We make field instruments for surveyors and plant operators, sold through dealers.
Customers want inspection flights with nobody on site, so we need an unattended outdoor docking station that shelters one quadcopter and exchanges its battery.

1. It serves a 2 kg quadcopter, 222 mm high. Skids are 120 mm long and 128 mm wide overall. Rotor axes stand 260 mm apart lengthwise and 416 mm crosswise. Blades reach 140 mm from their axes and may stop anywhere.
2. The pack weighs 0.7 kg and measures 150 x 76 x 50 mm. It leaves rearward, its middle 127 mm above the ground and its rear face 128 mm behind the aircraft's centre. It has release buttons on both flanks and a power button behind.
3. It accepts landings 100 mm off the mark and 10° askew.
4. Four packs circulate, one of them flying. Each (17.7 V, 7 Ah) recharges within three hours. The aircraft is ready to leave three minutes after landing.
5. Open, it stays within 1,600 x 710 mm and 950 mm high, antennas and weather masts aside.
6. Without aircraft and packs it weighs at most 110 kg.
7. The cover opens or closes within 15 s, in wind up to 12 m/s.
8. Closed, it meets IP55. It works from -15 to +40 °C, and rain falling in while open does no harm.
9. It runs on 230 V and draws at most 1,200 W. After a mains failure it stays in radio contact for four hours.
10. The cover yields when it meets a person. An emergency stop, or opening it for service, cuts all drive power, and nothing may drop.
11. One technician can reach the mains switchgear without removing covers.
12. We expect to sell 200 a year. It is an upper-middle product: reliability sells it, but dealers compare prices.
13. We are a sheet-metal and machining shop. Large injection moulds are beyond our budget, and our deburring tumbler takes small parts only.

**Design reasoning**

**What the brief fixes**

The hard loads are wind on the open cover, the squeeze on its seals, and the pull on a pack. A 100 N pull acting 127 mm up tips the aircraft with 12.7 N m. Its 20 N weight, 60 mm from the skids' ends, resists with only 1.2 N m, so the aircraft must be held down.

**A cover that gets out of the way**

1. *Layout.* A tower at one end holds the battery handler. A landing deck lies beside it, 584 mm up, with the packs below. One hood, 803 mm long, covers the deck.
2. *Hood path.* A hood sliding off the nose, at about x = 1,000, would end near 1,800 mm. A plain hinge at the nose rim, 485 mm up, would put the front edge at 485 + 803 sin 110° = 1,240 mm. A four-bar linkage on each side turns the hood 110° and sets it down in front of the nose, with its rim reaching about 850 mm up.
3. *Propellers.* Blades reach 208 + 140 = 348 mm from the middle. Housing them as they stop needs 696 mm inside, and walls and links outside that would exceed 710 mm. Guides inside the hood therefore sweep the freewheeling blades inward.
4. *Drive.* One 25 mm stainless shaft carries both long links. A motor on each side would need synchronising. The drive stands off centre, so at 110 N m the links differ by 55 x 0.31 / 2,950 = 0.006 rad, or 0.3°. That is about 3 mm at the front rim, where the seal is squeezed by only 2.7 mm; whether it still seals has to be worked out.
5. *Torque.* The 100 W, 3,000 rpm motor gives 0.32 N m. Through 25:1 and 60:1 at 45 % efficiency that is about 215 N m, and the driver limits it to 110 N m continuous. I estimate 55 N m in a 12 m/s wind and 83 N m to squeeze the seals; both remain to be tested. Together, 138 N m, they need the driver's 150 N m peak; how long it must last has to be worked out. A power-off brake holds the hood.

**Finding and holding the aircraft**

6. *Centring.* Two pairs of opposed bars travel 150 mm each. At the worst landing a skid corner lies 173 mm off centre crosswise, and the parked clamps begin at 196 mm. Lengthwise it is 170 against 210 mm.
7. *Screws, not belts.* A left and right hand screw of 2 mm lead moves each pair equally and holds it without current. A belt would need a brake.
8. *Hold-down.* Nylon clamps on the upper bars close over the skids, between their legs. If one lower bar took the whole 100 N at its middle, the 20 x 10 mm section would bend 100 x 231³ / (3 x 69,000 x 6,667) = 0.9 mm. The clamps share this load. Pushing a pack in lifts the skids' rear ends with about 54 N a bar. Alone, the upper bars would give 54 x 278³ / (3 x 69,000 x 1,667) = 3.4 mm, but their free ends meet the deck after 1 mm.

**Moving packs with two long axes**

9. *Stacked bays.* Four bays side by side would need a third long axis. Stacked 62 mm apart, they need only a lift of 390 mm and a reach of 287 mm. One bay stays free for the returning pack.
10. *Lift.* A 12 x 4 ball screw and a 100 W servo with brake carry about 4.7 kg including the pack, or 46 N. The rating is 200 N.
11. *Grip.* The 0.6 N m motor on a 9 mm pinion radius gives 0.6 / 0.009 / 2 = 33 N a jaw. The jaws press the release buttons and a solenoid the power button, while pins and a finger carry the pack, so nothing hangs on friction.
12. *Hatch.* It rides on the handler's beam. Parking the handler closes deck and tower without another motor.

**Water, heat and power**

13. *Rain.* The field plate sheds water into one seamless tray over all bays, drained through the floor. The deck drips into heated gutters.
14. *Charging.* Four chargers of 21 V and 3.5 A give 294 W. With about 10 % loss and the 250 W climate unit, that rail needs 577 W from its 600 W supply. A second 600 W supply feeds electronics and motors.
15. *Backup.* Two lithium iron phosphate batteries of 12.8 V and 12 Ah hold 307 Wh, or 77 W for four hours. They must not be charged below freezing, so their own protection refuses the current until the cabinet's heater has warmed them. Computer, radio, receiver, cameras, monitor and fans need about 50 W; the controller must switch off the gutter heater on the same rail.
16. *Stopping.* Stop button and door switch drop a contactor in the motor supply. The brakes fall in and communications stay alive.

**Making 200 a year**

- *Frame:* 40 x 20 x 2 mm steel tube, sawn, drilled, welded and coated. It carries all drives, so the covers carry none.
- *Side skins, hood, tower cap, drip tray:* thermoformed ASA, which gives rounded shapes without large moulds. It asks for draft and generous radii. Half a skin's length grows 480 x 0.000083 x 35 = 1.4 mm against steel, so its bosses sit on 4 mm elastic beds.
- *Deck, floor, nose, door, tower front, end plate:* 2 mm 5052 aluminium, laser cut and mostly folded. They are too large for the tumbler, so their edges are brushed flat.
- *Handler plates and blocks:* 6061, laser cut or milled, then tapped.
- *Bays and pivot caps:* small injection mouldings, 800 and 1,600 a year.
- *Foam seals and insulation:* die-cut.
- *Bought:* motors, reducer, rails, screws, bearings, climate unit, supplies, drivers, computer, sensors and lock. The circuit boards are our own design.

**Assembly and service**

1. Weld and coat the frame; fit floor, feet and backup batteries.
2. Fit reducer, cross shaft, shimmed bearing housings, hood motor and climate unit.
3. Fit the skins from within, then the board tray.
4. Build the handler on its column; lower it in on shims.
5. Fit bay rack, mains panel, end plate and door.
6. Fit centring modules, tray, field and bars; level the bars.
7. Fit tower front, hatch, deck, nose and cap.
8. Hang the hood; teach the bays and the hood's torque curve.

Energy chains follow lift and reach. No cable crosses the hood linkage.

**Check against the brief**

- Aircraft and blade sweeping: to be tested with blades stopped at all angles.
- Pack exchange: to be tested, especially connector force against the 100 N reach.
- Landing error: the skids come down clear of the parked bars and clamps, with 23 mm left at the worst side. Pushing the aircraft square is to be tested.
- Four packs: met. Recharge: 7 / 3.5 = 2 h plus the final taper; to be tested.
- Three minutes: the moves at rated speed add up to about 70 s; to be tested.
- Length: met, 1,591 mm over the plain key lock. A wing knob would stand out 14 mm further and make it 1,605 mm.
- Width: 709.6 mm nominal over the pivot caps; to be measured, as tolerances could use up the 0.4 mm. If they do, the caps must become flatter.
- Height: met, 864 mm, over the open hood's front seal.
- Mass: missed. The parts add up to an estimated 109.9 kg. The lithium iron phosphate batteries, about 1.5 kg each, cost more, but lead-acid ones of 3.8 kg would make it 109.9 + 2 x 2.3 = 114.5 kg. The 109.9 kg leave out the cables, which I estimate at 60 m of 35 g, or 2.1 kg: 109.9 + 2.1 = 112 kg in all, before the cover switches required below. A good 2 kg must still come off, and where the steel frame or the climate unit can spare it has to be worked out. The first dock must be weighed.
- Cover time: met at rated speed, 97.5 / 12 + 3 s warning = 11 s. Wind: the reversal below leaves 70 - 55 = 15 N m above its estimated share; to be tested.
- IP55, temperature range and rain while open: to be tested, also with rain through the hatch while the handler is away.
- 1,200 W: not shown. With the backup unit at its full 20 A and 10 % loss, (577 + 480) / 0.9 = 1,174 W is too close; pausing the chargers while drives run has to be worked out. Four hours' backup: to be tested with cold batteries.
- Yielding to a person: until the seals touch, the driver reverses at 70 N m above the taught curve, a quarter above the wind's share; to be tested. A limit of 25 N m would press with only about 45 N at the front rim, but the wind could trip it. At 70 N m it is 45 x 70 / 25 = 126 N, or 45 x (70 + 55) / 25 = 225 N with the wind behind the hood. Powered doors may press with 400 N for 0.75 s at most; whether the hood stays below that everywhere, opening and closing, is to be measured. Power cut on opening: missed in part, as the door has a switch but the screwed covers have none. Deck, nose, tower front and cap each need a safety switch in series with the door's. Their seats on the frame, a metal target on the plastic cap and cable ways clear of the handler have to be worked out. Stop button and brakes: to be tested.
- Switchgear access: met through the locked door. Reaching the bays means removing deck, bars, field and tray, the price of stacking them there.
- Volume and tooling: met, with two small moulds. Price: not costed; parts and hours must be priced before release. Reliability: not shown; hood, handler and pack plugs need an endurance run.

**Open points**

Not yet in the model that follows:

- Cover switches: they hold up its release.
- The last 2 kg to be saved: prototypes can run with them, docks for sale cannot.

design.py (build123d, millimetres) builds the pieces and their assembly, and ends with product, the parts list, where each made piece names the folder of its shop programs. Its other words: bodies: what moves as one, the first standing still; joins: how the copies of a body hold; joints: a tree, each at 0 in the pose drawn; stops: copies that meet at the end of a range; loops: pins that close a linkage; couples: gears, screws, belts and cables; cables: drawn only; order: each copy with the way it comes from, and how far; show: about six seconds of the product at work; bends: pressed aside as the other moves; carries: the load of its use; yearly: how many are made in a year; spec: the ratings, loads, sizes and flows of such a product; drives: what moves each axis; tools: tool points with their payload. Part 1 of 6:

FILE: design.py
"""Battery-swapping drone dock: one hood on two four-bar linkages, a centring deck, and a pack handler in the tower.

x runs from the tower's end face to the hood, y across, z up. A size named _W is a distance from the middle plane.
"""
import math
from functools import cache

from build123d import *


SIDES = (-1, 1)  # near, far
LOW = (Align.CENTER, Align.CENTER, Align.MIN)
HIGH = (Align.CENTER, Align.CENTER, Align.MAX)
PX, NX, PY, NY, PZ, NZ = (1, 0, 0), (-1, 0, 0), (0, 1, 0), (0, -1, 0), (0, 0, 1), (0, 0, -1)
CLEAR = {3: 3.4, 4: 4.5, 5: 5.5, 6: 6.6, 8: 9}  # clearance holes
PITCH = {3: 0.5, 4: 0.7, 5: 0.8, 6: 1, 8: 1.25, 12: 1.75}
CLINCH = {3: (4.2, 6.3, 1.5), 4: (5.4, 7.9, 2), 5: (6.4, 8.7, 2)}  # self-clinching nuts: hole, body, height
GROMMET_HOLE, SMALL_GROMMET_HOLE = 35, 12
LEAD_IN, ADJUSTING_HOLE = 0.5, 8  # chamfer of a pressed seat; an M5 hole that leaves 1.5 each way for lining up
SHEET = 2  # panels, and the inside radius of their bends
EDGE_BREAK = 0.3  # brushed onto the cut edges of panels that are too large to tumble

# ---- Hood linkage: pivots as (x, z), hood open
PIVOT_A, PIVOT_B, PIVOT_C, PIVOT_D = (840, 238), (927, 394), (1331, 616), (1144, 252)
LINK_KNEE = (864, 448)
HOOD_SWING = 97.5  # of the long links
LINK_W, LINK_THICK, LINK_WIDTH, LINK_EDGE, LINK_KNEE_R = 331, 15, 55, 3, 24
SHAFT_D, KEY_WIDTH, KEY_HEIGHT, KEY_DEPTH, REDUCER_KEY = 25, 8, 7, 4, 70  # DIN 6885 key
SPLINE_TEETH, SPLINE_PLAY, SPLINE_BORE = 23, 0.05, 21.6  # module 1: 30 MPa on the flanks when one link takes the drive's peak
SPLINE_NECK = (20.4, 10.5)  # room for the hob to run out: 90 MPa of shear under that peak
SHIM = 1.5  # under housings and studs; picked from 0.5 to 2.5 to suit the welded frame's width
JOURNAL_D, BUSH_D, BUSH_FLANGE, END_PLAY = 16, 18, 1, 0.3
STUD_THREAD, CLIP_GROOVE, HUB_KEYWAY = (8, 18, 23), (23.9, 1.3), SHAFT_D / 2 + 3.3  # size, tapped and drilled depth; DIN 471
WASHER_D, WASHER_THICK, CAP_D, CAP_HEIGHT, CAP_FOOT = 36, 6, 52, 8.5, 0.4
CAP_SKIRT, CAP_FINGERS, CAP_FINGER, CAP_BARB, CAP_NOTCH = 2, 3, (5, 1), 0.3, (7, 1.2)  # about 35 N on and 60 N off
LINK_FACE = LINK_W + LINK_THICK

# ---- Cabinet
FLOOR_Z, FLOOR_END = 88, 848
RIM_X, RIM_Z, RIM_FALL = 200, 520, 2.4  # the rim starts at the tower's front and falls toward the nose
TOWER_X, TOWER_W, TOWER_LEAN, TOWER_TOP = 12, 306, 2.5, 852
SHOULDER_Z, TOWER_FOOT_Z, SEAM_Z, SEAM_RISE = 474, 503, 790, 1.5
PAD_W, KEEL_W, CORNER_R = 320, 298, 18
SKIN, SKIN_EDGE_W, SKIN_DRAFT, SKIN_EDGE_R, SKIN_SPARE = 3, 274, 3, 7, 6
BEAD_W, BEAD_X, FLANK_BLEND = 311, (218, 248), 6  # a bead runs along the rim
GUTTER_W, GUTTER_DEEP, GUTTER_X = 298, 57, (194, 958)  # the blade guides dip between deck and rim, into a gutter that falls with the rim
GUTTER_WIDE, GUTTER_THICK, GUTTER_LEGS, GUTTER_END_THICK, GUTTER_END_LAP = 27.5, 1.5, (14, 50), 3, 3  # its outer leg stands behind the skin's drip edge
SPOUT_D, SPOUT_WALL, SPOUT_LENGTH, SPOUT_AT, DRIP_EDGE = 12, 1, 42, (10, 6.5), (28, 12)  # the deck's drip edge: height over the gutter, length
SEAM_FOAM, BOSS_FOOT, BOSS_BED, PAD_BED = 5, 28, 4, 3  # foam in the fixed seams; beds of elastic adhesive under the bosses and pads
RIM_CUT_Z, VENT_R, BUTTON_HOLE = 420, 8, 22.5  # cut-out of a 22 mm push button
FLANK_ROWS = [  # level, its fall, its shift for each mm inward, end face x, half width at the corner and beside the tower's front,
    #             then (x, half width) where the raised pad ends and where the plain side begins
    (70, 0, 0, 0, KEEL_W, KEEL_W, (470, KEEL_W), (535, KEEL_W)),
    (102, 0, 0.25, 0, KEEL_W, KEEL_W, (470, KEEL_W), (535, KEEL_W)),
    (142, 0, 0.25, 0, PAD_W, PAD_W, (465, PAD_W), (530, 300)),
    (224, 0, 0, 0, PAD_W, PAD_W, (498, 317), (563, TOWER_W)),
    (SHOULDER_Z, 3, -0.2, 0, PAD_W, PAD_W, (368, 316), (440, TOWER_W)),
    (TOWER_FOOT_Z, RIM_FALL, 0, TOWER_X, TOWER_W, TOWER_W, (400, TOWER_W), (470, TOWER_W)),
    (TOWER_FOOT_Z + 13, RIM_FALL, 0.15, TOWER_X, TOWER_W, BEAD_W, (400, BEAD_W), (470, BEAD_W)),
    (840, RIM_FALL, 0, TOWER_X, TOWER_W, BEAD_W, (400, BEAD_W), (470, BEAD_W))]
SKIN_FOOT_Z = FLOOR_Z + 1.5  # clear of the feet
SKIN_NOSE = [(820, SKIN_FOOT_Z), (968, 360)]
NOSE_FOOT_X, NOSE_X, NOSE_KNEE_Z, NOSE_FLANGE = 852, 997, 355, 26
NOSE_TOP, NOSE_LEDGE, NOSE_EAR = 485.5, 15, (30, 20)  # the rim seal's seat across the nose, level with the skins
NOSE_SCREWS = [(866, 143), (945, 288)]
VENT = [(598, 464), (694, 276), (819, 274), (748, 458)]
LENS = [(618, 446), (644, 397), (746, 399), (722, 443)]
LOUVRES, LOUVRE_FIRST, LOUVRE_STEP, LOUVRE_LENGTH = 6, (706, 383), (11.5, -19), 66
VENT_FILTER = [(660, 386), (722, 271), (814, 271), (752, 386)]
STOP_BUTTON = (100, 660)  # on the far side
CAP_BACK_Z, CAP_SLOPE, CAP_END_X = 830, 5.5, 183.5
FORM_PLAY, MAST_SEAL = 0.25, 1.5  # room for the free face of a formed sheet; the sealing washers that take up its unevenness
MAST_GASKET, MAST_FOOT, CAP_RESTS, CAP_REST_THICK = (2, 1.7), 80, (-200, 200), 8  # the gasket free and squeezed; rubber blocks under the cap's front
CAP_BACK_X = TOWER_X - 1 - FORM_PLAY
ANTENNA_X, ANTENNA_W, ANTENNA_Z = 69, 258, 844
PLINTH_Z, MAST_X, GAUGE_Y, MAST_BOLTS = 858, 85, 150, 66
DOOR_W, DOOR_Z, DOOR_HEIGHT, DOOR_LAP, DOOR_GAP = 232, 321, 282, 12, 3.5
DOOR_AXIS, DOOR_HINGES, DOOR_SWING, DOOR_GASKET = (9, 246), (222, 439), 90, 5  # the upper arm runs 1 under the opening's top, which keeps the door on its pins
HINGE_THICK, LUG_THICK, NECK, SPOKE, DOOR_RIB = 10, 6, (31, 42), (-4, 5.5), 330  # the swan neck's radii, the sides of its spoke
DOOR_STOP, LUG_EARTH, ARM_EARTH, HINGE_PIN = (3, -26, -8), (20, -18), (34, -13), 6  # from the hinge's axis
DOOR_SWITCH_AT = (13, -207, 316)  # it sees the lock's tongue, and only when that lies behind the end plate
LOCK_GRIP, LOCK_TONGUE = DOOR_GAP + 2 * SHEET, 3
LOCK_Y, LOCK_D, HINGE_BORE, LABEL_THICK, LENS_THICK = -185, 19, 6.1, 1, 5
DOOR_FOAM, NOSE_FOAM, ROOF_FOAM = (290, 230), (240, 480), (640, 570)
RADIO, RADIO_W, RADIO_Z, RADIO_HOLES = (76, 80, 30), 188, 634, (54, 56)
FOOT_WIDTH, FOOT_THICK, FOOT_SOLE, TOWER_FOOT_TOP, NOSE_FOOT_TOP, ANCHOR_D = 80, 4, 82, 56, 60, 12

# ---- Frame of welded tube
TUBE_DEEP, TUBE_WIDE, TUBE_WALL = 40, 20, 2
FRAME_W = 263
FRAME_IN, FRAME_OUT = FRAME_W - TUBE_WIDE / 2, FRAME_W + TUBE_WIDE / 2
BASE_Z, TOP_Z, TOWER_BEAM_Z = 110, 440, 795  # middles of the three levels
BASE_TOP, TOP_LOW, TOP_TOP = BASE_Z + TUBE_DEEP / 2, TOP_Z - TUBE_DEEP / 2, TOP_Z + TUBE_DEEP / 2
END_CROSS_X, REAR_POST_X, MID_POST_X, TOWER_POST_X = 12, 22, 440, 34
BASE_CROSSES, TOP_CROSSES, TOWER_CROSSES = (450, 810), (610, 810, 923), (24, 162)
BASE_END, TOP_END, RIVET_HEAD, RIVET_HOLE, FLUSH_HEAD = 820, 955, 0.6, 7, 9
ACCESS = {"Foot bolt": 13.5, "Skin screw": 10, "Rack screw": 13.5}  # these heads pass one wall of a tube and bear on the other
PLATE_THICK, TORQUE_Y = 6, -78
DECK_SCREWS = [(384, 526), (564, 526), (935, 506)]
END_SCREWS_LOW, END_SCREWS_HIGH, END_SCREWS_BASE = (180, 439), (568, 723), (-258, -77, 77, 258)
CAP_SCREWS, CAP_SCREW_Z, CAP_SCREW_HOLE = (-240, 0, 240), 804, 7  # room for the cap to grow in the sun
FRONT_SCREWS, FRONT_BOSSES = (150, 310), (120, 280)  # along the leaning posts
PAD_BOSS_X, PAD_BOSSES, MID_BOSS_Z, RAIL_BOSS, PLATE_BOSS, RAIL_SLEEVE = 32, (270, 405), 160, (500, 432), (865, 375), 8
RAIL_FLOOR_SCREWS, CROSS_FLOOR_SCREWS = (200, 400, 620), (-140, 140)
TOWER_FOOT_BOLTS, NOSE_FOOT_BOLTS = [(51, FRAME_W), (78, FRAME_W)], [(781, FRAME_W), (BASE_CROSSES[1], 230)]

# ---- Hood, in its own frame: origin at the front of its rim, x along the rim
HOOD_OPEN, HOOD_D = 110, (595, 126)  # its turn from closed; pivot D in it
HOOD_W, HOOD_WALL, HOOD_DRAFT, HOOD_EDGE_R, HOOD_KNEE_R = 320, 4, 1.5, 16, 30
HOOD_LENGTH, HOOD_KNEE, HOOD_SHOULDER, HOOD_HEIGHT = 803, (791, 101), (675, 294), 334
HOOD_RAKE, HOOD_TAIL = RIM_FALL + TOWER_LEAN, math.degrees(math.atan2(HOOD_LENGTH - HOOD_KNEE[0], HOOD_KNEE[1]))  # lean of its front edge and of its rear wall
HOOD_RIM_W, HOOD_RIM_X, HOOD_RIM_THICK, GUIDE_THICK, LINER, GLUE_LINE = 295, 779, 6, 4, 8, 0.2
RIM_SEAL, EDGE_SEAL = 8, 12  # soft EPDM foam, under 8 kPa when the closed hood squeezes it by a third
RIM_RECESS, RIM_CORNER, ARCH_W, ARCH_WIDE = 0.5, (740, 285), 296, 20  # the seals' backing
PAD_D, PAD_W_IN, HOOD_STUD_D = 80, 294, 24
GUIDE_MIDDLE = 345
GUIDE_LOBE = [(14, 12), (36, -24), (90, -46), (150, -55), (210, -50), (260, -32), (308, 4)]
GUIDE_CROWN = [(14, 40), (80, 32), (125, 42), (165, 75), (208, 122), (262, 156), (GUIDE_MIDDLE, 174)]

# ---- Hood drive
REDUCER_WIDTH, WORM_OFFSET, REDUCER_BOLTS, REDUCER_INPUT, MOTOR_BOLTS = 104, 63, 67, 84, 70
WORM_RATIO = 60
HOUSING_PILOT, HOUSING_FLANGE, HOUSING_FLANGE_THICK, HOUSING_D, HOUSING_BOLTS, HOUSING_END = 54, 84, 10, 56, 49, 329
HOOD_BEARING, HOOD_BEARING_W, SLEEVE_D, SEAL_D = (25, 47, 12, 32), 304, 30, 42  # 6005: bore, outside, width, inner ring
TORQUE_PIN, TORQUE_ARM_THICK, TORQUE_BUSH = (812, 385), 10, (25, 14, 22)  # the bush's outside, its sleeve's diameter and length
TORQUE_ARM_Y = TORQUE_Y - PLATE_THICK - 10
REDUCER_Y = TORQUE_ARM_Y - TORQUE_ARM_THICK - REDUCER_WIDTH / 2
CAM_Y, CAM_THICK, CAM_FLAT, SWITCH_R = TORQUE_Y + 2, 10, (8, 1), 33
RING_Y, RING_D, READ_GAP = CAM_Y + CAM_THICK, 40, 2  # the encoder's ring is no larger than the cam's hub, so the end switches see the flag alone
SKIN_HOLES = {PIVOT_A: HOUSING_D + 4, PIVOT_B: 36}

# ---- Deck and centring
DECK_W, DECK_Z, DECK_END, DECK_R = 275, 584, 975, 6
FIELD_X, FIELD_Z, FIELD_THICK, FIELD_HALF, WINDOW_HALF, WALL_HALF = 660, 553, 3, 215, 225, 241  # the deck overhangs the carriers' slots
DRIP_Z, DRIP_THICK, DRIP_SLOT, DRIP_SHUT, DRIP_DRAFT = (541, 555), 3, 229, 247, 3  # the tray under the field: how far it reaches at the slots, and under the other two walls
DRAIN, DRAIN_BORE, DRAIN_TAIL, HOSE_D, HOSE_HOLE = (730, 0), 14, 30, 20, 25
FIELD_POST_W, FIELD_POST_STUD, FIELD_SPACER, TRAY_MOUNT = 150, 12, 15, (7.7, 16, 6.7)  # the rubber collars that hold the tray are squeezed to 6
FIELD_POST = FIELD_Z - FIELD_THICK - FIELD_SPACER - TOP_TOP
HATCH_W, HATCH_END, HATCH_GAP, HATCH_THICK, HATCH_R = 88, 398, 2, 4, 10
SHUTTER_X, SHUTTER_TOP, WAY_OUT, WAY_OUT_TOP = 203, 692, (-36, 90), 185  # the hatch's upstand covers the handler's way out of the tower
WIPER_THICK, WIPER_WIDE, WIPER_BITE = 2, 14, 0.3
MODULE_OFF, MODULE_HALF, MODULE_THICK, MODULE_TOP = 250, 198, 3, 544  # two like modules
MODULE_END_TOP, MODULE_END_SLOT = 517, 10  # the screw drops into the end flanges sideways
CENTRING_RAIL, CENTRING_RAIL_Z, CENTRING_SCREW_Z, CENTRING_LEAD = 420, 528, 494, 2  # the rail stands out past its base, under the whole of a carriage at its stop
CARRIAGE_PARK, CENTRING_TRAVEL, CARRIER_HALF, CARRIER_THICK = 175, 150, 15, 6
BAR_WIDE, BAR_HIGH, BAR_LEAD, BAR_LEVELS, BAR_SCREWS = 20, 10, 45, (561, 576), (-5, 5)
BAR_LENGTH = 466  # the upper bars' free ends run 1 under the deck, which keeps them down
# Each bar is levelled to 0.5 at its free end, with shim foil between its carrier and carriage
SKID_CLAMP, SKID_CLAMP_LEAD, SKID_CLAMP_SCREWS = (94, 34, 9.7), (4, 6, 2), (-35, 35)  # lead-in along, across and underneath
NUT_BLOCK, NUT_HOLES = (20, 34, 12), (-11, 11)
NEMA_FACE, NEMA_HOLES, NEMA_THREAD, NEMA_PILOT, NEMA_LENGTH = 42, 31, 4.5, 22, 48  # NEMA 17
TAIL_BEARING, THRUST_BEARING = (5, 16, 5, 8.5), (8, 22, 7, 12.5)  # 625, 608
BONDED, TIGHT = 0.03, 0.02  # play of a seat with retaining compound; interference of a pressed one
SWITCH, SWITCH_HIGH, SWITCH_HOLES, SWITCH_SPACER, HOLDER_THICK = (28, 10), 11, (-9, 9), 3, 6
SWITCH_SPOTS = [(u, 0) for u in SWITCH_HOLES]
RAILS = {  # miniature rails: width, height, hole pitch, counterbore; carriage top, gap, width, length, hole grid, hole depth
    9: (9, 6.5, 20, 3.5, 10, 2, 20, 29, (10, 15), 3),
    12: (12, 8, 25, 4.5, 13, 3, 27, 45.4, (20, 20), 3.5),
    15: (15, 10, 40, 4.5, 16, 4, 32, 58.8, (25, 25), 4)}

# ---- Pack handler; heights on it count from the pack's middle
PACK, PACK_X = (150, 76, 50), 245
BAY_LEVELS, BAY_X, BAY_W, BAY_STROKE = (290, 352, 414, 476), 444, 52, 165
SKID_HALF = (60, 64)  # the lower bars close on the skids' ends, the upper bars on the legs, and their clamps over the skids
ROTORS = (130, 208)  # 490 across the diagonal
AIRCRAFT_PACK_Z, REACH_TRAVEL, REACH_LEAD, JAW_TRAVEL, PUSHER_TRAVEL = 680, 290, 8, 10, 3
OVERTRAVEL, PUSHER_GAP, LATCH_DEPTH = 3, 1, 1.5  # the stops lie beyond the taught places; the pads close into the pack's latch pockets
REACH_STROKE = REACH_TRAVEL - OVERTRAVEL
BEAM_X, BEAM_Z, BEAM_Y, BEAM_THICK = (24, 396), (-72, 40), 76, 8
BEAM_NOTCH, ARM_TOP = (178, 207), 21  # both stay low where they pass the tower's front
CLEAT, CLEAT_X, CLEAT_SCREWS = (170, 12), 300, (-45, 45)
PARK_Z = DECK_Z - HATCH_THICK - BEAM_Z[1]
COLUMN_X, COLUMN_Z, COLUMN_Y, COLUMN_THICK = (30, 174), (94, 773), 100, 8
COLUMN_SHIM = 2  # picked from 0.5 to 4, so that the gripper's pins run on the bays' middle plane
BEARER_Y = COLUMN_Y - COLUMN_SHIM - RIVET_HEAD - TUBE_WIDE / 2
COLUMN_BOLTS = [(x, z) for x in (48, 156) for z in (BASE_Z, TOWER_BEAM_Z - TUBE_DEEP)]
LIFT_RAILS, LIFT_RAIL, LIFT_RAIL_Z, LIFT_CARRIAGE_Z = (52, 152), 464, 460, -26
LIFT_SCREW, LIFT_LEAD, LIFT_NUT_D, SERVO_PILOT, BEARING_WEB = (102, 129), 4, 24, 30, 19
LIFT_NUT_Z, LIFT_NUT_FLANGE, LIFT_NUT_LENGTH, LIFT_NUT_HOLES = -1, 10, 40, (-16, 16)
NUT_HOUSING_HIGH, NUT_HOUSING_SCREWS = 26, (-12, 12)
LOWER_BLOCK_TOP, UPPER_BLOCK_Z = BAY_LEVELS[0] + LIFT_NUT_Z - OVERTRAVEL, AIRCRAFT_PACK_Z + LIFT_NUT_Z + LIFT_NUT_LENGTH + OVERTRAVEL
LOWER_BLOCK_HIGH, UPPER_BLOCK_HIGH, SERVO_Z, SERVO_MOUNT_HIGH = 24, 15, 206, 10
BLOCK_SCREW, SERVO_MOUNT_SCREW, SERVO_HOLES = 18, 29, [(-16.3, -16.3), (16.3, 16.3)]
REACH_RAIL, REACH_RAIL_AT, REACH_CARRIAGE_X = 344, (220, 6), 75
REACH_SCREW, REACH_MOTOR_X, ARM_THICK = (51, -50), 72, 6
REACH_NUT_X = REACH_MOTOR_X + ARM_THICK + NUT_BLOCK[0] / 2
REACH_TAIL_X = REACH_NUT_X + NUT_BLOCK[0] / 2 + REACH_TRAVEL
EDGE_SCREWS, HATCH_SCREWS, REACH_SWITCH = (-6, 6), (220, 300, 380), (102, -26)
ARM_Y = BEAM_Y - RAILS[12][4]
GRIPPER_X, GRIPPER_THICK, GRIPPER_SCREWS, GRIPPER_HALF = 221, 8, (-16, 16), 36
JAW_RAIL, JAW_RAIL_AT, JAW_CARRIAGE_Y = 55, (-22, 24), -18
MODULE, PINION_TEETH, BACKLASH, RACK_THICK, RACK_END = 1, 18, 0.1, 7, 40
PINION_BORE, PINION_HUB, RACK_GAPS = 6, (14, 9), range(-3, 7)
JAW_THICK, JAW_PAD, JAW_SCREWS, PUSHER_Y, GEAR_MOTOR_HOLES, PACK_PINS = 8, 4, (20, 30), 27, 15.5, (-15, 15)
PACK_PIN, PAD, PAD_AT = 50, (22, 20), 29
JAW_STOP_Y = -RACK_END - JAW_THICK - JAW_TRAVEL - 2
FINGER_Y, FINGER_THICK, FINGER_TIP, FINGER_SCREWS = -7, 12, 52, (-22, -31)
CHAIN_D, CHAIN_BRACKET, CHAIN_SHEET = 12, (26, 14, 12), 3  # the energy chains, their end brackets, and what these stand on
LIFT_CHAIN_X, LIFT_CHAIN_ENDS, REACH_CHAIN_Y, REACH_CHAIN_ENDS = 183, (398, -87), 14, (268, 123)  # the fixed bracket, then the moving one
CHAIN_SPARE = 5  # the straight that is left at a bracket at the end of the travel
SHELF_X, SHELF_Z, SHELF_SCREWS, LUG_Z, LUG_SCREW_Z = (100, 285), -104, [(120, -66), (265, -66)], -17, -2

# ---- Equipment
RACK_BACK_X, BAY_SCREWS, BAY_END = TOP_CROSSES[0] - TUBE_WIDE / 2, (458, 552), 570
BAY_WALL, BAY_DRAFT, BAY_PLAY, BAY_LEAD = 2.5, 0.6, 0.6, (8, 1.5)
BAY_INSIDE_R, BAY_OUTSIDE_R, BAY_FLARE = 0.5 * BAY_WALL, 1.5 * BAY_WALL, 1.2  # its corners, and how much wider its mouth is a side
BAY_STOP_X, BAY_STOPS, BAY_KEY_Y, BAY_KEY = PACK_X + BAY_STROKE + PACK[0], (-30, 30), 20, 3  # two ribs stop the pack, and one lets it in upright only
DETENT, DETENT_W, DETENT_LENGTH, DETENT_SEAT = (458, 14), 38.35, 12, 4.95  # two ball plungers, pressed in against a gauge, centre the pack and hold it with about 20 N
PLUG, PLUG_ENGAGED, PLUG_LEAD, PLUG_FLANGE, PLUG_SCREWS = (29.6, 9.6), 8, 1.5, (52, 16, 2), (-21, 21)
CHARGER, CHARGER_HOLES, CHARGER_X, BOARD_THICK = (100, 50), [(u, v) for u in (-37, 37) for v in (-20, 20)], 576, 1.6
CHARGER_OFF, CHARGER_SOCKETS = -8, {"supply": 15, "bus out": -2.5, "bus in": -16}  # its near end, with the sockets, stands out of the rack
RACK_INLET, RACK_FAN, RACK_SCREWS, FAN_HOLES, FAN_WAY = (506, 318), (506, 445), (-25, 25), 71.5, 76  # in low on the far side, out high on the near side
RACK_FRONT_X, FUSE_BLOCK, FUSE_BLOCK_AT, FUSE_BLOCK_HOLES = BAY_X - 1 - SHEET, (74, 50, 30), (506, 320), (-28, 28)
MONITOR, MONITOR_AT, MONITOR_HOLES = (74, 44, 30), (RACK_FAN[0], 375), (-28, 28)  # it watches for smoke and heat where the air leaves the packs
COOLER, COOLER_AT, COOLER_HOLES = (310, 165, 280), (620, 152), (270, 125)
CONDENSER_WAY, CONDENSER_OFF, EXHAUST_Z = (108, 144), 68, 30  # 155 cm2 in and as much out: 2.7 m/s at 41 l/s
BATTERY, BATTERY_AT, STRAP_HOLES = (151, 98, 95), [(536, -166), (696, -166)], (-65, 65)
BULKHEAD_Y, BULKHEAD_X, PANEL_TOP, PANEL_SCREWS = -100, (125, 420), 400, (150, 380)
SUPPLY, SUPPLY_AT, SUPPLY_HOLES = (225, 124, 41), [(288, 175), (288, 315)], (150, 50)
DIN_Y, DIN_LENGTH, DIN_LEVELS, DIN_HOLES = -172, 130, (245, 375), (-50, 50)  # both rows lie in the door's opening
TRAY_Y, TRAY_X, TRAY_TOP = 170, (70, 420), 420
STAY_WIDE, STAY_EDGE, TRAY_STAY_X = 40, 12, 270  # folded stays tie the bulkhead and the tray to the top rails
BULKHEAD_STAY_X, STAY_BEND_W = BULKHEAD_X[0] - SHEET - STAY_EDGE, FRAME_IN - 2 * SHEET
CONTROLLER, CONTROLLER_AT, CONTROLLER_HOLES, CONTROLLER_LIFT = (160, 110), (165, 330), [(u, v) for u in (-75, 0, 75) for v in (-50, 50)], 10
COMPUTER, COMPUTER_AT, COMPUTER_HOLES = (150, 110, 45), (160, 185), (100, 75)
DRIVER, DRIVERS_AT, DRIVER_HOLES = (118, 76, 34), [(335, 160), (335, 250)], (90, 50)
TRAY_FAN, DUCT_THICK, MODULE_LEAD_X = (335, 346), 15, 125
SOCKET_ROWS = {36: ("wind", "rain", "fill light", "heater", "reach", "gripper", "lengthwise", "crosswise"),  # the controller's keyed sockets
               -36: ("lift switch", "computer", "lamps", "fans", "hood sensors", "bus", "stop", "power")}
SOCKETS = {**{name: (63 - 18 * k, v) for v, names in SOCKET_ROWS.items() for k, name in enumerate(names)}, "motor rail": (-70, 0), "monitor": (70, 0)}
SOCKET_HIGH, PLUG_PINS = 7, (8, 3.5, 1.5)  # count, pitch, hole
MAINS_GLAND, DATA_GLAND, EARTH_STUD = (200, 20), (255, 55), (END_CROSS_X, -205)
FLOOR_DRAINS = [(330, -180), (330, -20), (330, 220), (770, -50)]  # one in each field of the frame
CAMERAS, FILL_LIGHT, SOUNDER = [(-140, 228), (140, 228)], (-205, 228), (205, 228)  # (y, height up the tower's front)


def at(x, y, z, up=PZ, right=None):
    """A place whose z axis points up that way."""
    return Location(Plane((x, y, z), x_dir=right, z_dir=up))


def grid(along, across):
    return [(u * along / 2, v * across / 2) for u in SIDES for v in SIDES]


def on(place, points, z=0):
    return [place * Pos(u, v, z) for u, v in points]


def under(place, points, z=0):
    return [place * at(u, v, z, NZ, PX) for u, v in points]


def tan(degrees):
    return math.tan(math.radians(degrees))


def rim_z(x):
    return RIM_Z - (x - RIM_X) * tan(RIM_FALL)


def front_x(z):
    return RIM_X - (z - RIM_Z) * tan(TOWER_LEAN)


def rail_holes(size, length):
    pitch = RAILS[size][2]
    half = int((length - 10) // (2 * pitch))
    return [(k * pitch, 0) for k in range(-half, half + 1)]


def rail_screws(size, length):
    return rail_holes(size, length)[::2]


def carriage_holes(size):
    return grid(*RAILS[size][8])


def projected(frame, screw):
    """Where those screws pass through a frame's x-y plane."""
    return [Pos(*tuple((frame.inverse() * place).position)[:2], 0) for place in SCREWS[screw][3]]


def bore(places, diameter, depth):
    """Holes down from each place, in the part that is being built."""
    with Locations(*places):
        Cylinder(diameter / 2, depth, align=HIGH, mode=Mode.SUBTRACT)


def tapped(places, thread, depth, drilled):
    """Blind threads, drawn at their major diameter, and the tap drill's hole beyond."""
    bore(places, thread, depth)
    bore(places, round(thread - PITCH[thread], 1), drilled)


def countersink(places, thread, depth):
    """Seats for ISO 10642 heads."""
    with Locations(*places):
        CounterSinkHole(CLEAR[thread] / 2, 1.12 * thread, depth, counter_sink_angle=90)


def lead_in(places, diameter):
    """A chamfer on the mouth of each hole."""
    with Locations(*places):
        Cone(diameter / 2 - LEAD_IN, diameter / 2 + LEAD_IN, 2 * LEAD_IN, align=HIGH, mode=Mode.SUBTRACT)


def block(x, y, z, mode=Mode.ADD):
    """A box between pairs of coordinates."""
    with Locations((sum(x) / 2, sum(y) / 2, sum(z) / 2)):
        Box(abs(x[1] - x[0]), abs(y[1] - y[0]), abs(z[1] - z[0]), mode=mode)


def rod(place, diameter, length, mode=Mode.ADD):
    with Locations(place):
        Cylinder(diameter / 2, length, align=LOW, mode=mode)


def outline(points, radius=0):
    """A polygon face, its corners rounded."""
    with BuildSketch() as sketch:
        Polygon(*points, align=None)
        if radius:
            fillet(sketch.vertices(), radius)
    face = sketch.face()
    return face if face.normal_at().Z > 0 else -face


def turned(profile):
    """A solid of revolution about z from (radius, z) points."""
    with BuildPart() as part:
        with BuildSketch(Plane.XZ):
            add(outline(profile))
        revolve(axis=Axis.Z)
    return part.part


def flange(root, width, length, thick=SHEET, radius=SHEET, angle=90, mitres=(0, 0), skew=0):
    """Adds a bend and its flat to the part that is being built. root lies on the inner face at the sheet's edge,
    x outward and z toward the bend. Gives the same frame at the flat's end, which skew turns."""
    edge = Plane(root)
    section = Face.make_rect(width, thick, Plane(edge.from_local_coords((0, 0, -thick / 2)), x_dir=edge.y_dir, z_dir=edge.x_dir))
    add(Solid.revolve(section, angle, Axis(edge.from_local_coords((0, 0, radius)), -edge.y_dir)))
    start = root * Pos(0, 0, radius) * Rot(0, -angle, 0) * Pos(0, 0, -radius)
    taper = width / 2 * tan(skew)
    flat = outline([(0, -width / 2), (length + taper, mitres[0] - width / 2), (length - taper, width / 2 - mitres[1]), (0, width / 2)])
    add(start * Solid.extrude(flat, (0, 0, -thick)))
    return start * Pos(length, 0, 0) * Rot(0, 0, skew)


def reverse(root, thick=SHEET):
    """The same edge, for a bend to the other side."""
    return root * at(0, 0, -thick, NZ, PX)


def gear_outline(teeth, backlash, addendum=1, dedendum=1.25):
    """Involute teeth of 20 degrees about the origin, one of them on the x axis."""
    pitch = MODULE * teeth / 2
    base, tip, root = pitch * math.cos(math.radians(20)), pitch + addendum * MODULE, pitch - dedendum * MODULE
    roll = lambda r: math.tan(a := math.acos(min(base / r, 1))) - a
    half = lambda r: (math.pi * MODULE / 2 - backlash) / (2 * pitch) + roll(pitch) - roll(r)
    spot = lambda r, s: (r * math.cos(half(r)), s * r * math.sin(half(r)))
    with BuildSketch() as tooth:
        with BuildLine():
            for s in SIDES:
                Spline(*(spot(base + (tip - base) * (k / 4) ** 1.5, s) for k in range(5)))
            ThreePointArc(spot(tip, -1), (tip, 0), spot(tip, 1))
            Polyline(spot(base, -1), spot(root - 0.5, -1), spot(root - 0.5, 1), spot(base, 1))
        make_face()
    with BuildSketch() as gear:
        Circle(root)
        with PolarLocations(0, teeth):
            add(tooth.sketch)
    return gear.sketch


# ---- Frames that carry several pieces
HOOD = Pos(PIVOT_D[0], 0, PIVOT_D[1]) * Rot(0, HOOD_OPEN + RIM_FALL, 0) * Pos(-HOOD_D[0], 0, -HOOD_D[1])
HOOD_C = tuple((HOOD.inverse() * Pos(PIVOT_C[0], 0, PIVOT_C[1])).position)[::2]
HOOD_FRONT = Rot(0, -HOOD_RAKE, 0) * at(0, 0, 0, NX, NY)  # x across, y up the front edge, z toward the tower
ROOF_FALL = math.degrees(math.atan2(HOOD_HEIGHT - HOOD_SHOULDER[1], HOOD_SHOULDER[0]))
FRONT = Pos(RIM_X, 0, RIM_Z) * Rot(0, -TOWER_LEAN, 0) * at(0, 0, 0, PX, PY)  # the tower's front: x across, y up, z outward
FRONT_POST_X = front_x(TOP_TOP) - SHEET - TUBE_DEEP / 2 - 0.02
FRONT_POSTS = [Pos(FRONT_POST_X, s * FRAME_W, TOP_TOP) * Rot(0, -TOWER_LEAN, 0) * at(0, 0, 0, NX, PZ) for s in SIDES]
SHAFT = at(PIVOT_A[0], 0, PIVOT_A[1], PY, PX)  # z along the cross shaft, y down
REDUCER = SHAFT * Pos(0, 0, REDUCER_Y)
HOOD_MOTOR = at(PIVOT_A[0] - REDUCER_INPUT, REDUCER_Y, PIVOT_A[1] + WORM_OFFSET, PX, PY)
MODULES = [at(FIELD_X, -MODULE_OFF, 0, PY, NX), at(FIELD_X + MODULE_OFF, 0, 0, NX, NY)]  # x along the rail, y up, z inward
MOTOR_ENDS = (1, -1)
BEAM = at(0, BEAM_Y, PARK_Z, NY, PX)  # x, y up, z off the beam's front
COLUMN = at(0, COLUMN_Y, 0, NY, PX)
GRIPPER = at(GRIPPER_X, 0, PARK_Z, PX, PY)  # x across, y up, z toward the pack
JAW_SIDES = [GRIPPER, GRIPPER * Rot(0, 0, 180)]
BULKHEAD = at(0, BULKHEAD_Y, 0, NY, PX)
TRAY = at(0, TRAY_Y, 0, PY, NX)
DINS = [at(BULKHEAD_X[0], DIN_Y, z, NX, NY) for z in DIN_LEVELS]
BAYS = [Pos(0, 0, z) for z in BAY_LEVELS]
CHARGERS = [at(CHARGER_X, 0, z, PX, PY) for z in BAY_LEVELS]
FLOOR_TOP = FLOOR_Z + SHEET
GUTTER_LINE = Pos(RIM_X, 0, RIM_Z - GUTTER_DEEP) * Rot(0, RIM_FALL, 0) * Pos(-RIM_X, 0, 0)  # the gutters' underside
GUTTER_ENDS = [GUTTER_LINE * at(x + way * GUTTER_END_THICK / 2, s * FRAME_OUT, GUTTER_END_LAP * (way < 0), (s, 0, 0), (0, s, 0)) for x, way in zip(GUTTER_X, SIDES) for s in SIDES]
SPOUTS = [GUTTER_LINE * at(GUTTER_X[1], s * (FRAME_OUT + SPOUT_AT[0]), SPOUT_AT[1], PX) for s in SIDES]


def side(s, x, z, w):
    """A place on side s, facing outward."""
    return at(x, s * w, z, (0, s, 0), PX)


def inward(s, x, z, w):
    return at(x, s * w, z, (0, -s, 0), PX)


def on_tray(x, z):
    return TRAY * Pos(-x, z, 0)


# ======== Skins: thermoformed ASA, painted

def eased(points, reach):
    """Control points of a polyline's straight runs, and of the parabolas that round its corners."""
    stations = [points[0]]
    for a, b, c in zip(points, points[1:], points[2:]):
        stations += [b + (a - b).normalized() * reach, b, b + (c - b).normalized() * reach]
    return stations + [points[-1]]


def flank(inset):
    """The near side's raised pad, hip, shoulder and bead as one smooth surface, which turns the corner to the end face."""
    rows, draft = [], tan(SKIN_DRAFT)
    for z, fall, shift, end_x, w, bead_w, pad, plain in FLANK_ROWS:
        x, back = end_x + inset, SKIN_EDGE_W - SKIN_SPARE - 1
        face = [Vector(u, inset - v) for u, v in ((end_x + CORNER_R, w), (BEAD_X[0], w), (BEAD_X[1], bead_w), pad, plain, (1000, plain[1]))]
        row = [Vector(x - (w - CORNER_R - back) * draft, -back), Vector(x, CORNER_R - w), Vector(x + (CORNER_R - inset) * draft, inset - w), *eased(face, 2 * FLANK_BLEND)]
        rows.append([(Pos(0, 0, z + shift * inset) * Rot(0, fall, 0) * Pos(point)).position for point in row])
    net = [eased(column, FLANK_BLEND) for column in zip(*rows)]
    spans = lambda count: [slice(k + a, k + b) for k in range(0, count - 1, 3) for a, b in ((0, 2), (1, 4))][:-1]
    return Shell([Face.make_bezier_surface([column[v] for column in net[u]]) for u in spans(len(net)) for v in spans(len(net[0]))])


@cache
def skin_body(inset):
    """The near skin as a solid, which runs on past its trimmed edge."""
    knee = (RIM_X - 5, RIM_Z)
    corners = [(-40, SKIN_FOOT_Z), *SKIN_NOSE, (SKIN_NOSE[1][0], rim_z(SKIN_NOSE[1][0])), knee,
               (front_x(SEAM_Z) - 5, SEAM_Z + 170 * tan(SEAM_RISE)), (-40, SEAM_Z - 50 * tan(SEAM_RISE))]
    with BuildPart() as blank:
        with BuildSketch(Plane.XZ.offset(SKIN_EDGE_W - SKIN_SPARE)) as sketch:
            add(outline(corners))
            offset(amount=(SKIN_SPARE + 1) * tan(SKIN_DRAFT) - inset, kind=Kind.INTERSECTION)
            hollow = sketch.vertices().sort_by_distance(knee)[0]
            fillet([v for v in sketch.vertices() if v.X > 0 and v != hollow], 14 - inset)
            fillet(sketch.vertices().sort_by_distance(knee)[0], 4 + inset)
        extrude(amount=70, taper=SKIN_DRAFT)
    with BuildPart() as body:
        add(max(blank.solid().split(flank(inset), keep=Keep.ALL), key=lambda solid: solid.center().Y))
        outer = body.faces().filter_by(GeomType.BEZIER)
        returns = (body.faces() - outer).filter_by(lambda f: f.normal_at().Y < 0.5)
        fillet(sorted(set(outer.edges()) & set(returns.edges()), key=lambda e: tuple(e.center())), SKIN_EDGE_R - inset)
    return body.part


@cache
def make_near_skin():
    with BuildPart() as skin:
        add(skin_body(0))
        split(bisect_by=Plane.XZ.offset(SKIN_EDGE_W))
        add(skin_body(SKIN), mode=Mode.SUBTRACT)
        block((RIM_X, NOSE_X), (0, -GUTTER_W), (RIM_CUT_Z, RIM_Z + 20), Mode.SUBTRACT)
        with BuildSketch(Plane.XZ.offset(GUTTER_W)):
            add(outline(VENT, VENT_R))
            for middle, diameter in SKIN_HOLES.items():
                with Locations(middle):
                    Circle(diameter / 2)
        extrude(amount=30, mode=Mode.SUBTRACT)
    return skin.part


def make_far_skin():
    with BuildPart() as skin:
        add(mirror(make_near_skin(), Plane.XZ, mode=Mode.PRIVATE))
        bore([side(1, *STOP_BUTTON, TOWER_W + 1)], BUTTON_HOLE, 6)
    return skin.part


def make_skin_boss(face_w):
    """Screwed to the frame from within. The skin is bonded to it on a bed that shears 1.4 mm at the skin's ends in sun or frost."""
    length = face_w - SKIN - BOSS_BED - FRAME_OUT
    with BuildPart() as boss:
        add(turned([(0, 0), (5.5, 0), (6, 0.5), (6, length - 4), (BOSS_FOOT / 2, length - 4), (BOSS_FOOT / 2, length), (0, length)]))
        tapped([at(0, 0, 0, NZ)], 5, 13, 17)
    return boss.part


def make_boss_bed():
    with BuildPart() as bed:
        Cylinder(BOSS_FOOT / 2, BOSS_BED, align=HIGH)
    return bed.part


CAP = Pos(CAP_BACK_X, 0, SEAM_Z + 1) * Rot(0, -SEAM_RISE, 0)  # its back wall stands upright, so it is drawn along this lean
CAP_HOLES = {16.5: [at(ANTENNA_X, s * ANTENNA_W, ANTENNA_Z) for s in SIDES] + [at(MAST_X, GAUGE_Y, PLINTH_Z), at(MAST_X, 0, PLINTH_Z)]}
MAST_SCREWS = [at(MAST_X, 0, PLINTH_Z) * Rot(0, 0, 30 + 120 * k) * Pos(MAST_BOLTS / 2, 0, 0) for k in range(3)]


@cache
def cap_body(inset, spare=0):
    """spare: how far it runs on past the trim lines."""
    local, grow = CAP.inverse(), spare * tan(SEAM_RISE)
    with BuildPart() as body:
        with BuildSketch(Plane.XY.offset(-spare)) as plan:
            with Locations((inset - grow, 0)):
                Rectangle(300, 2 * (TOWER_W - inset + grow), align=(Align.MIN, Align.CENTER))
            fillet(plan.vertices().group_by(Axis.X)[0], CORNER_R - inset + grow)
        extrude(amount=90 + spare, taper=SEAM_RISE)
        split(bisect_by=Plane(local * Pos(TOWER_X, 0, CAP_BACK_Z) * Rot(0, -CAP_SLOPE, 0)).offset(-inset), keep=Keep.BOTTOM)
        split(bisect_by=Plane((CAP_END_X - TOWER_X + 2 * spare, 0, 0), z_dir=(1, 0, spare / 100)), keep=Keep.BOTTOM)
        fillet(body.faces().sort_by(Axis.Z)[-1].edges().sort_by(Axis.X)[:-1], 8 - inset)
        for x, y, top, length, width in [(MAST_X, GAUGE_Y / 2, PLINTH_Z, GAUGE_Y, 92), *((ANTENNA_X, s * ANTENNA_W, ANTENNA_Z, 0, 40) for s in SIDES)]:
            with BuildPart(mode=Mode.PRIVATE) as seat:  # level seats for the masts
                foot = width + 2 * (top - CAP_BACK_Z + 6) * tan(30) - 2 * inset / math.cos(math.radians(30))
                with BuildSketch(Plane(local * Pos(x, y, CAP_BACK_Z - 6))):
                    SlotCenterToCenter(length, foot, rotation=90) if length else Circle(foot / 2)
                extrude(amount=top - CAP_BACK_Z + 6 - inset, taper=30)
                fillet(seat.faces().sort_by(Axis.Z)[-1].edges(), 7 - inset)
            add(seat.part)
        roof = body.faces().filter_by(GeomType.PLANE).filter_by(lambda f: f.inner_wires())[0]
        fillet([edge for wire in roof.inner_wires() for edge in wire.edges()], 5 + inset)
    return body.part


def make_tower_cap():
    local = CAP.inverse()
    with BuildPart() as cap:
        add(cap_body(0))
        add(cap_body(SKIN, 8), mode=Mode.SUBTRACT)
        for diameter, places in {**CAP_HOLES, CLEAR[4]: MAST_SCREWS, CAP_SCREW_HOLE: SCREWS["Cap screw"][3]}.items():
            bore([local * p * Pos(0, 0, 1) for p in places], diameter, 6)
    return cap.part


def make_mast_gasket():
    with BuildPart() as gasket:
        Cylinder(MAST_FOOT / 2, MAST_GASKET[0], align=HIGH)
        bore([Location()], 16.5, MAST_GASKET[0])
        bore([Pos(-MAST_X, 0, -PLINTH_Z) * p for p in MAST_SCREWS], CLEAR[4], MAST_GASKET[0])
    return gasket.part


def make_cap_rest():
    """Stands on the tower's front cross, and presses on the cap's sloping underside."""
    high = lambda u: CAP_BACK_Z + (TOWER_CROSSES[1] + u - TOWER_X) * tan(CAP_SLOPE) - SKIN + 0.5 - TOWER_BEAM_Z - TUBE_DEEP / 2
    with BuildPart() as rest:
        extrude(outline([(-7, 0), (7, 0), (7, high(7)), (-7, high(-7))]), CAP_REST_THICK / 2, both=True)
    return rest.part


def make_cap_seal():
    """Between the collar and the cap."""
    with BuildPart() as seal:
        Box(2 * TOWER_W - 22, 10, SEAM_FOAM, align=LOW)
    return seal.part


def hood_w(z):
    return HOOD_W - z * tan(HOOD_DRAFT)


@cache
def hood_body(inset, spare=0):
    """In the hood's frame. spare: how far it runs on past the rim and the front edge."""
    low = spare + inset
    front = Plane((-HOOD_HEIGHT * tan(HOOD_RAKE) - spare, 0, HOOD_HEIGHT), z_dir=(-1, 0, tan(HOOD_DRAFT))) if spare else Plane(HOOD_FRONT)
    with BuildPart() as body:
        with BuildSketch(Plane.XZ):
            add(outline([(-100, -low), (HOOD_LENGTH + low * tan(HOOD_TAIL), -low),
                         HOOD_KNEE, HOOD_SHOULDER, (-100, HOOD_HEIGHT + 100 * tan(ROOF_FALL))]))
            if inset:
                offset(amount=-inset, kind=Kind.INTERSECTION)
        extrude(amount=HOOD_W + 10, both=True)
        for s in SIDES:
            split(bisect_by=Plane(side(s, 0, 0, HOOD_W - inset).position, z_dir=(0, s, tan(HOOD_DRAFT))), keep=Keep.BOTTOM)
        fillet([e for e in body.edges().filter_by(Axis.Y) if e.center().X > 0 and e.center().Z > 1], HOOD_KNEE_R - inset)
        fillet([e for e in body.edges() if abs(e.center().Y) > 1 and e.center().X > 0 and e.center().Z > 1], HOOD_EDGE_R - inset)
        split(bisect_by=front, keep=Keep.BOTTOM)
        if spare:
            fillet([e for e in body.faces().sort_by(Axis.X)[0].edges() if e.center().Z > 0], spare / 2)
    return body.part


SHELL = Rot(0, HOOD_TAIL, 0)


def make_hood_shell():
    """Square to its rear wall, on which it stands to be trimmed. Rim and arch lap its trimmed edges, so that nothing is fitted to its free inner face."""
    with BuildPart() as shell:
        add(SHELL * hood_body(0))
        split(bisect_by=Plane(SHELL * Pos(0, 0, RIM_RECESS + HOOD_RIM_THICK + GLUE_LINE)))
        split(bisect_by=Plane(SHELL * HOOD_FRONT).offset(-HOOD_RIM_THICK - GLUE_LINE), keep=Keep.BOTTOM)
        add(SHELL * hood_body(HOOD_WALL, 10), mode=Mode.SUBTRACT)
        bore([SHELL * side(s, *p, HOOD_W) for s in SIDES for p in (HOOD_C, HOOD_D)], HOOD_STUD_D + 1, 15)
    return shell.part


def rim_band(outer_w, inner_w, inner_x, outer_x, start, radius):
    """A U that follows the hood's rim, and widens where the seal passes from skin to nose."""
    with BuildSketch() as band:
        with Locations((start, 0)):
            Rectangle(outer_x - start, 2 * outer_w, align=(Align.MIN, Align.CENTER))
        fillet(band.vertices().group_by(Axis.X)[-1], radius)
        half = [(start, inner_w), (RIM_CORNER[0] - 15, inner_w), RIM_CORNER, (inner_x, RIM_CORNER[1])]
        add(outline(half + [(x, -y) for x, y in half[::-1]]), mode=Mode.SUBTRACT)
        fillet([v for v in band.vertices() if abs(v.X - inner_x) < 0.01], 3)
    return band.sketch


def make_hood_rim():
    """Of the shell's own plastic, like the arch and the blade guides, so that they grow together."""
    top = RIM_RECESS + HOOD_RIM_THICK
    with BuildPart() as rim:
        extrude(rim_band(hood_w(top), HOOD_RIM_W, HOOD_RIM_X, HOOD_LENGTH - top * tan(HOOD_TAIL), 0, HOOD_EDGE_R), HOOD_RIM_THICK, PZ)
    return rim.part


def make_rim_seal():
    with BuildPart() as seal:
        extrude(rim_band(310, GUTTER_W, HOOD_RIM_X + 1, HOOD_RIM_X + 13, 1, 10), RIM_SEAL, NZ)
    return seal.part


def arch_band(inset, foot):
    """A U that follows the hood's front edge: x across, y up."""
    top, inner_top = HOOD_HEIGHT + 3 - inset, HOOD_HEIGHT - ARCH_WIDE
    inner_w = ARCH_W - inner_top * tan(HOOD_DRAFT)
    with BuildSketch() as band:
        add(outline([(inset - hood_w(foot), foot), (hood_w(foot) - inset, foot), (hood_w(top) - inset, top), (inset - hood_w(top), top)]))
        fillet(band.vertices().group_by(Axis.Y)[-1], HOOD_EDGE_R - inset)
        add(outline([(-ARCH_W, -20), (ARCH_W, -20), (inner_w, inner_top), (-inner_w, inner_top)], 6), mode=Mode.SUBTRACT)
    return band.sketch


def make_hood_arch():
    """Bonded on the shell's open end, which it stiffens; it presses the edge seal onto the tower."""
    with BuildPart() as arch:
        extrude(arch_band(0, RIM_RECESS + HOOD_RIM_THICK + 0.05), HOOD_RIM_THICK, NZ)
    return arch.part


def make_edge_seal():
    with BuildPart() as seal:
        extrude(arch_band(HOOD_WALL + 1, RIM_RECESS - RIM_SEAL), EDGE_SEAL, PZ)
    return seal.part

def make_blade_guide():
    """Sweeps the slowly turning propellers inward as the hood comes down."""
    crown = GUIDE_CROWN + [(2 * GUIDE_MIDDLE - x, z) for x, z in GUIDE_CROWN[-2::-1]]
    with BuildPart() as guide:
        with BuildSketch():
            with BuildLine():
                for a, b, c in zip(GUIDE_LOBE[::2], GUIDE_LOBE[1::2], GUIDE_LOBE[2::2]):
                    ThreePointArc(a, b, c)
                Polyline(GUIDE_LOBE[-1], (GUIDE_MIDDLE, 58), (2 * GUIDE_MIDDLE - GUIDE_LOBE[-1][0], 4), (450, -1), (crown[-1][0] - 14, -1), (crown[-1][0], 12), crown[-1])
                for a, b, c in (crown[0:3], crown[2:5], crown[4:9:2], crown[8:11], crown[10:13]):
                    ThreePointArc(a, b, c)
                Line(crown[0], GUIDE_LOBE[0])
            make_face()
        extrude(amount=GUIDE_THICK)
    return guide.part


def make_side_liner():
    with BuildPart() as liner:
        with BuildSketch():
            add(outline([(32, 7.5), (782, 7.5), (771, 96), (663, 274), (8, 313)], 12))
            with Locations(HOOD_C, HOOD_D):
                Circle(PAD_D / 2 + 1.5, mode=Mode.SUBTRACT)
        extrude(amount=LINER)
    return liner.part


def make_foam_panel(length, width):
    with BuildPart() as panel:
        with BuildSketch():
            RectangleRounded(length, width, 12)
        extrude(amount=LINER)
    return panel.part


def pad_thick(pivot):
    return hood_w(pivot[1]) - HOOD_WALL - PAD_BED - PAD_W_IN


def make_pivot_pad(pivot):
    """Held in a jig and bonded in the shell on a bed that takes up the wall's scatter; its outer face is sawn to the wall's draft."""
    with BuildPart() as pad:
        Cylinder(PAD_D / 2, 30, align=LOW)
        split(bisect_by=Plane((0, 0, pad_thick(pivot)), z_dir=(tan(HOOD_DRAFT), 0, 1)), keep=Keep.BOTTOM)
        bore([at(0, 0, 0, NZ)], HOOD_STUD_D, 30)
    return pad.part


def make_near_vent():
    """On the skin's inner face, y up and z outward; it shows through the skin's window, flush with it."""
    with BuildPart() as vent:
        with BuildSketch():
            add(outline(VENT, VENT_R))
            offset(amount=6)
        extrude(amount=-2)
        with BuildSketch():
            add(outline(VENT, VENT_R))
            offset(amount=-0.7)
        extrude(amount=SKIN)
        with BuildSketch(Plane.XY.offset(SKIN + 0.5)):  # shallow scoop beside the louvres
            add(outline([(638, 392), (699, 281), (725, 281), (662, 392)]))
        extrude(amount=-2.5, taper=60, mode=Mode.SUBTRACT)
        with BuildSketch():
            add(outline(LENS, 7))
            offset(amount=0.3)
        extrude(amount=SKIN, mode=Mode.SUBTRACT)
        with BuildSketch():
            add(outline(LENS, 7))
            offset(amount=-5)
        extrude(amount=-2, mode=Mode.SUBTRACT)
        louvres = [(LOUVRE_FIRST[0] + k * LOUVRE_STEP[0], LOUVRE_FIRST[1] + k * LOUVRE_STEP[1]) for k in range(LOUVRES)]
        with BuildSketch(Plane.XY.offset(SKIN)):
            with Locations(*louvres):
                SlotOverall(LOUVRE_LENGTH, 9)
        extrude(amount=4, taper=25)
        with BuildSketch(Plane.XY.offset(SKIN)):
            with Locations(*((x + 2, z - 7.2) for x, z in louvres)):
                SlotOverall(LOUVRE_LENGTH - 6, 4.5)
        extrude(amount=-SKIN - 2, mode=Mode.SUBTRACT)
    return vent.part


def make_far_vent():
    with BuildPart() as vent:
        add(mirror(make_near_vent(), Plane.YZ, mode=Mode.PRIVATE))
    return vent.part


def make_vent_filter():
    """Open-cell mat behind the louvres, against dust and spray."""
    with BuildPart() as mat:
        extrude(outline(VENT_FILTER, 4), LINER, PZ)
    return mat.part


def make_lens():
    with BuildPart() as lens:
        extrude(outline(LENS, 7), LENS_THICK, PZ)
    return lens.part


# ======== Panels: laser-cut and folded. broken=False gives a panel with the square edges that the laser leaves.

def cut_edges(panel):
    """The rims of a panel's two faces, all round their bends, without round holes and corner reliefs."""
    beside = {}
    for face in panel.faces():
        for edge in face.edges():
            beside.setdefault(edge, []).append(face)
    faces, rims = list(panel.faces().sort_by(SortBy.AREA)[-2:]), []
    for face in faces:
        for edge in face.edges():
            other = next(f for f in beside[edge] if f != face)
            if other.normal_at(edge @ 0.5).dot(face.normal_at(edge @ 0.5)) > 0.999:
                faces += [other] * (other not in faces)
            elif edge.length > 4 * SHEET and not edge.is_closed:
                rims.append(edge)
    return rims


def make_end_plate(broken=True):
    angle, radius = math.degrees(math.atan2(TOWER_X, TOWER_FOOT_Z - SHOULDER_Z)), 4
    setback = (radius + SHEET / 2) * tan(angle / 2)
    with BuildPart() as plate:
        block((0, SHEET), (-FRAME_OUT, FRAME_OUT), (FLOOR_Z, SHOULDER_Z - setback))
        slope = flange(at(SHEET, 0, SHOULDER_Z - setback, PX, PZ), 2 * FRAME_OUT, math.hypot(TOWER_X, TOWER_FOOT_Z - SHOULDER_Z) - 2 * setback, SHEET, radius, angle)
        flange(reverse(slope), 2 * FRAME_OUT, SEAM_Z - TOWER_FOOT_Z - setback, SHEET, radius, angle)
        with BuildSketch(Plane.YZ):
            with Locations((0, DOOR_Z)):
                RectangleRounded(2 * (DOOR_W - DOOR_LAP), DOOR_HEIGHT - 2 * DOOR_LAP, 6)
        extrude(amount=SHEET, mode=Mode.SUBTRACT)
        bore(SCREWS["End screw"][3], CLEAR[5], SHEET)
        bore(SCREWS["Radio screw"][3], CLEAR[5], SHEET)
        if broken:
            chamfer(cut_edges(plate.part), EDGE_BREAK)
    return plate.part


def make_door(broken=True):
    """x across, y up, z outward from its inner face."""
    with BuildPart() as door:
        with BuildSketch():
            RectangleRounded(2 * DOOR_W, DOOR_HEIGHT, 16)
            with Locations((-LOCK_Y, 0)):  # double-D cut-out of a 19 mm cam lock
                add(lock_section(0.3), mode=Mode.SUBTRACT)
        extrude(amount=SHEET)
        if broken:
            chamfer(cut_edges(door.part), EDGE_BREAK)
    return door.part


def lock_section(play):
    with BuildSketch() as section:
        Circle((LOCK_D + play) / 2)
        Rectangle(16.2 + play, 30, mode=Mode.INTERSECT)
    return section.sketch


def make_door_gasket():
    with BuildPart() as gasket:
        with BuildSketch():
            RectangleRounded(2 * DOOR_W - 4, DOOR_HEIGHT - 4, 14)
            RectangleRounded(2 * (DOOR_W - DOOR_LAP), DOOR_HEIGHT - 2 * DOOR_LAP, 6, mode=Mode.SUBTRACT)
        extrude(amount=DOOR_GASKET)
    return gasket.part


def make_rating_plate():
    with BuildPart() as plate:
        with BuildSketch():
            RectangleRounded(104, 70, 3)
        extrude(amount=LABEL_THICK)
    return plate.part


def make_door_insulation():
    with BuildPart() as panel:
        add(make_foam_panel(*DOOR_FOAM))
        rib = DOOR_HINGES[0] - DOOR_Z
        block((-DOOR_W, DOOR_RIB - DOOR_AXIS[1] + 4), (rib - 1.5, rib + HINGE_THICK + 1.5), (0, LINER), Mode.SUBTRACT)
    return panel.part
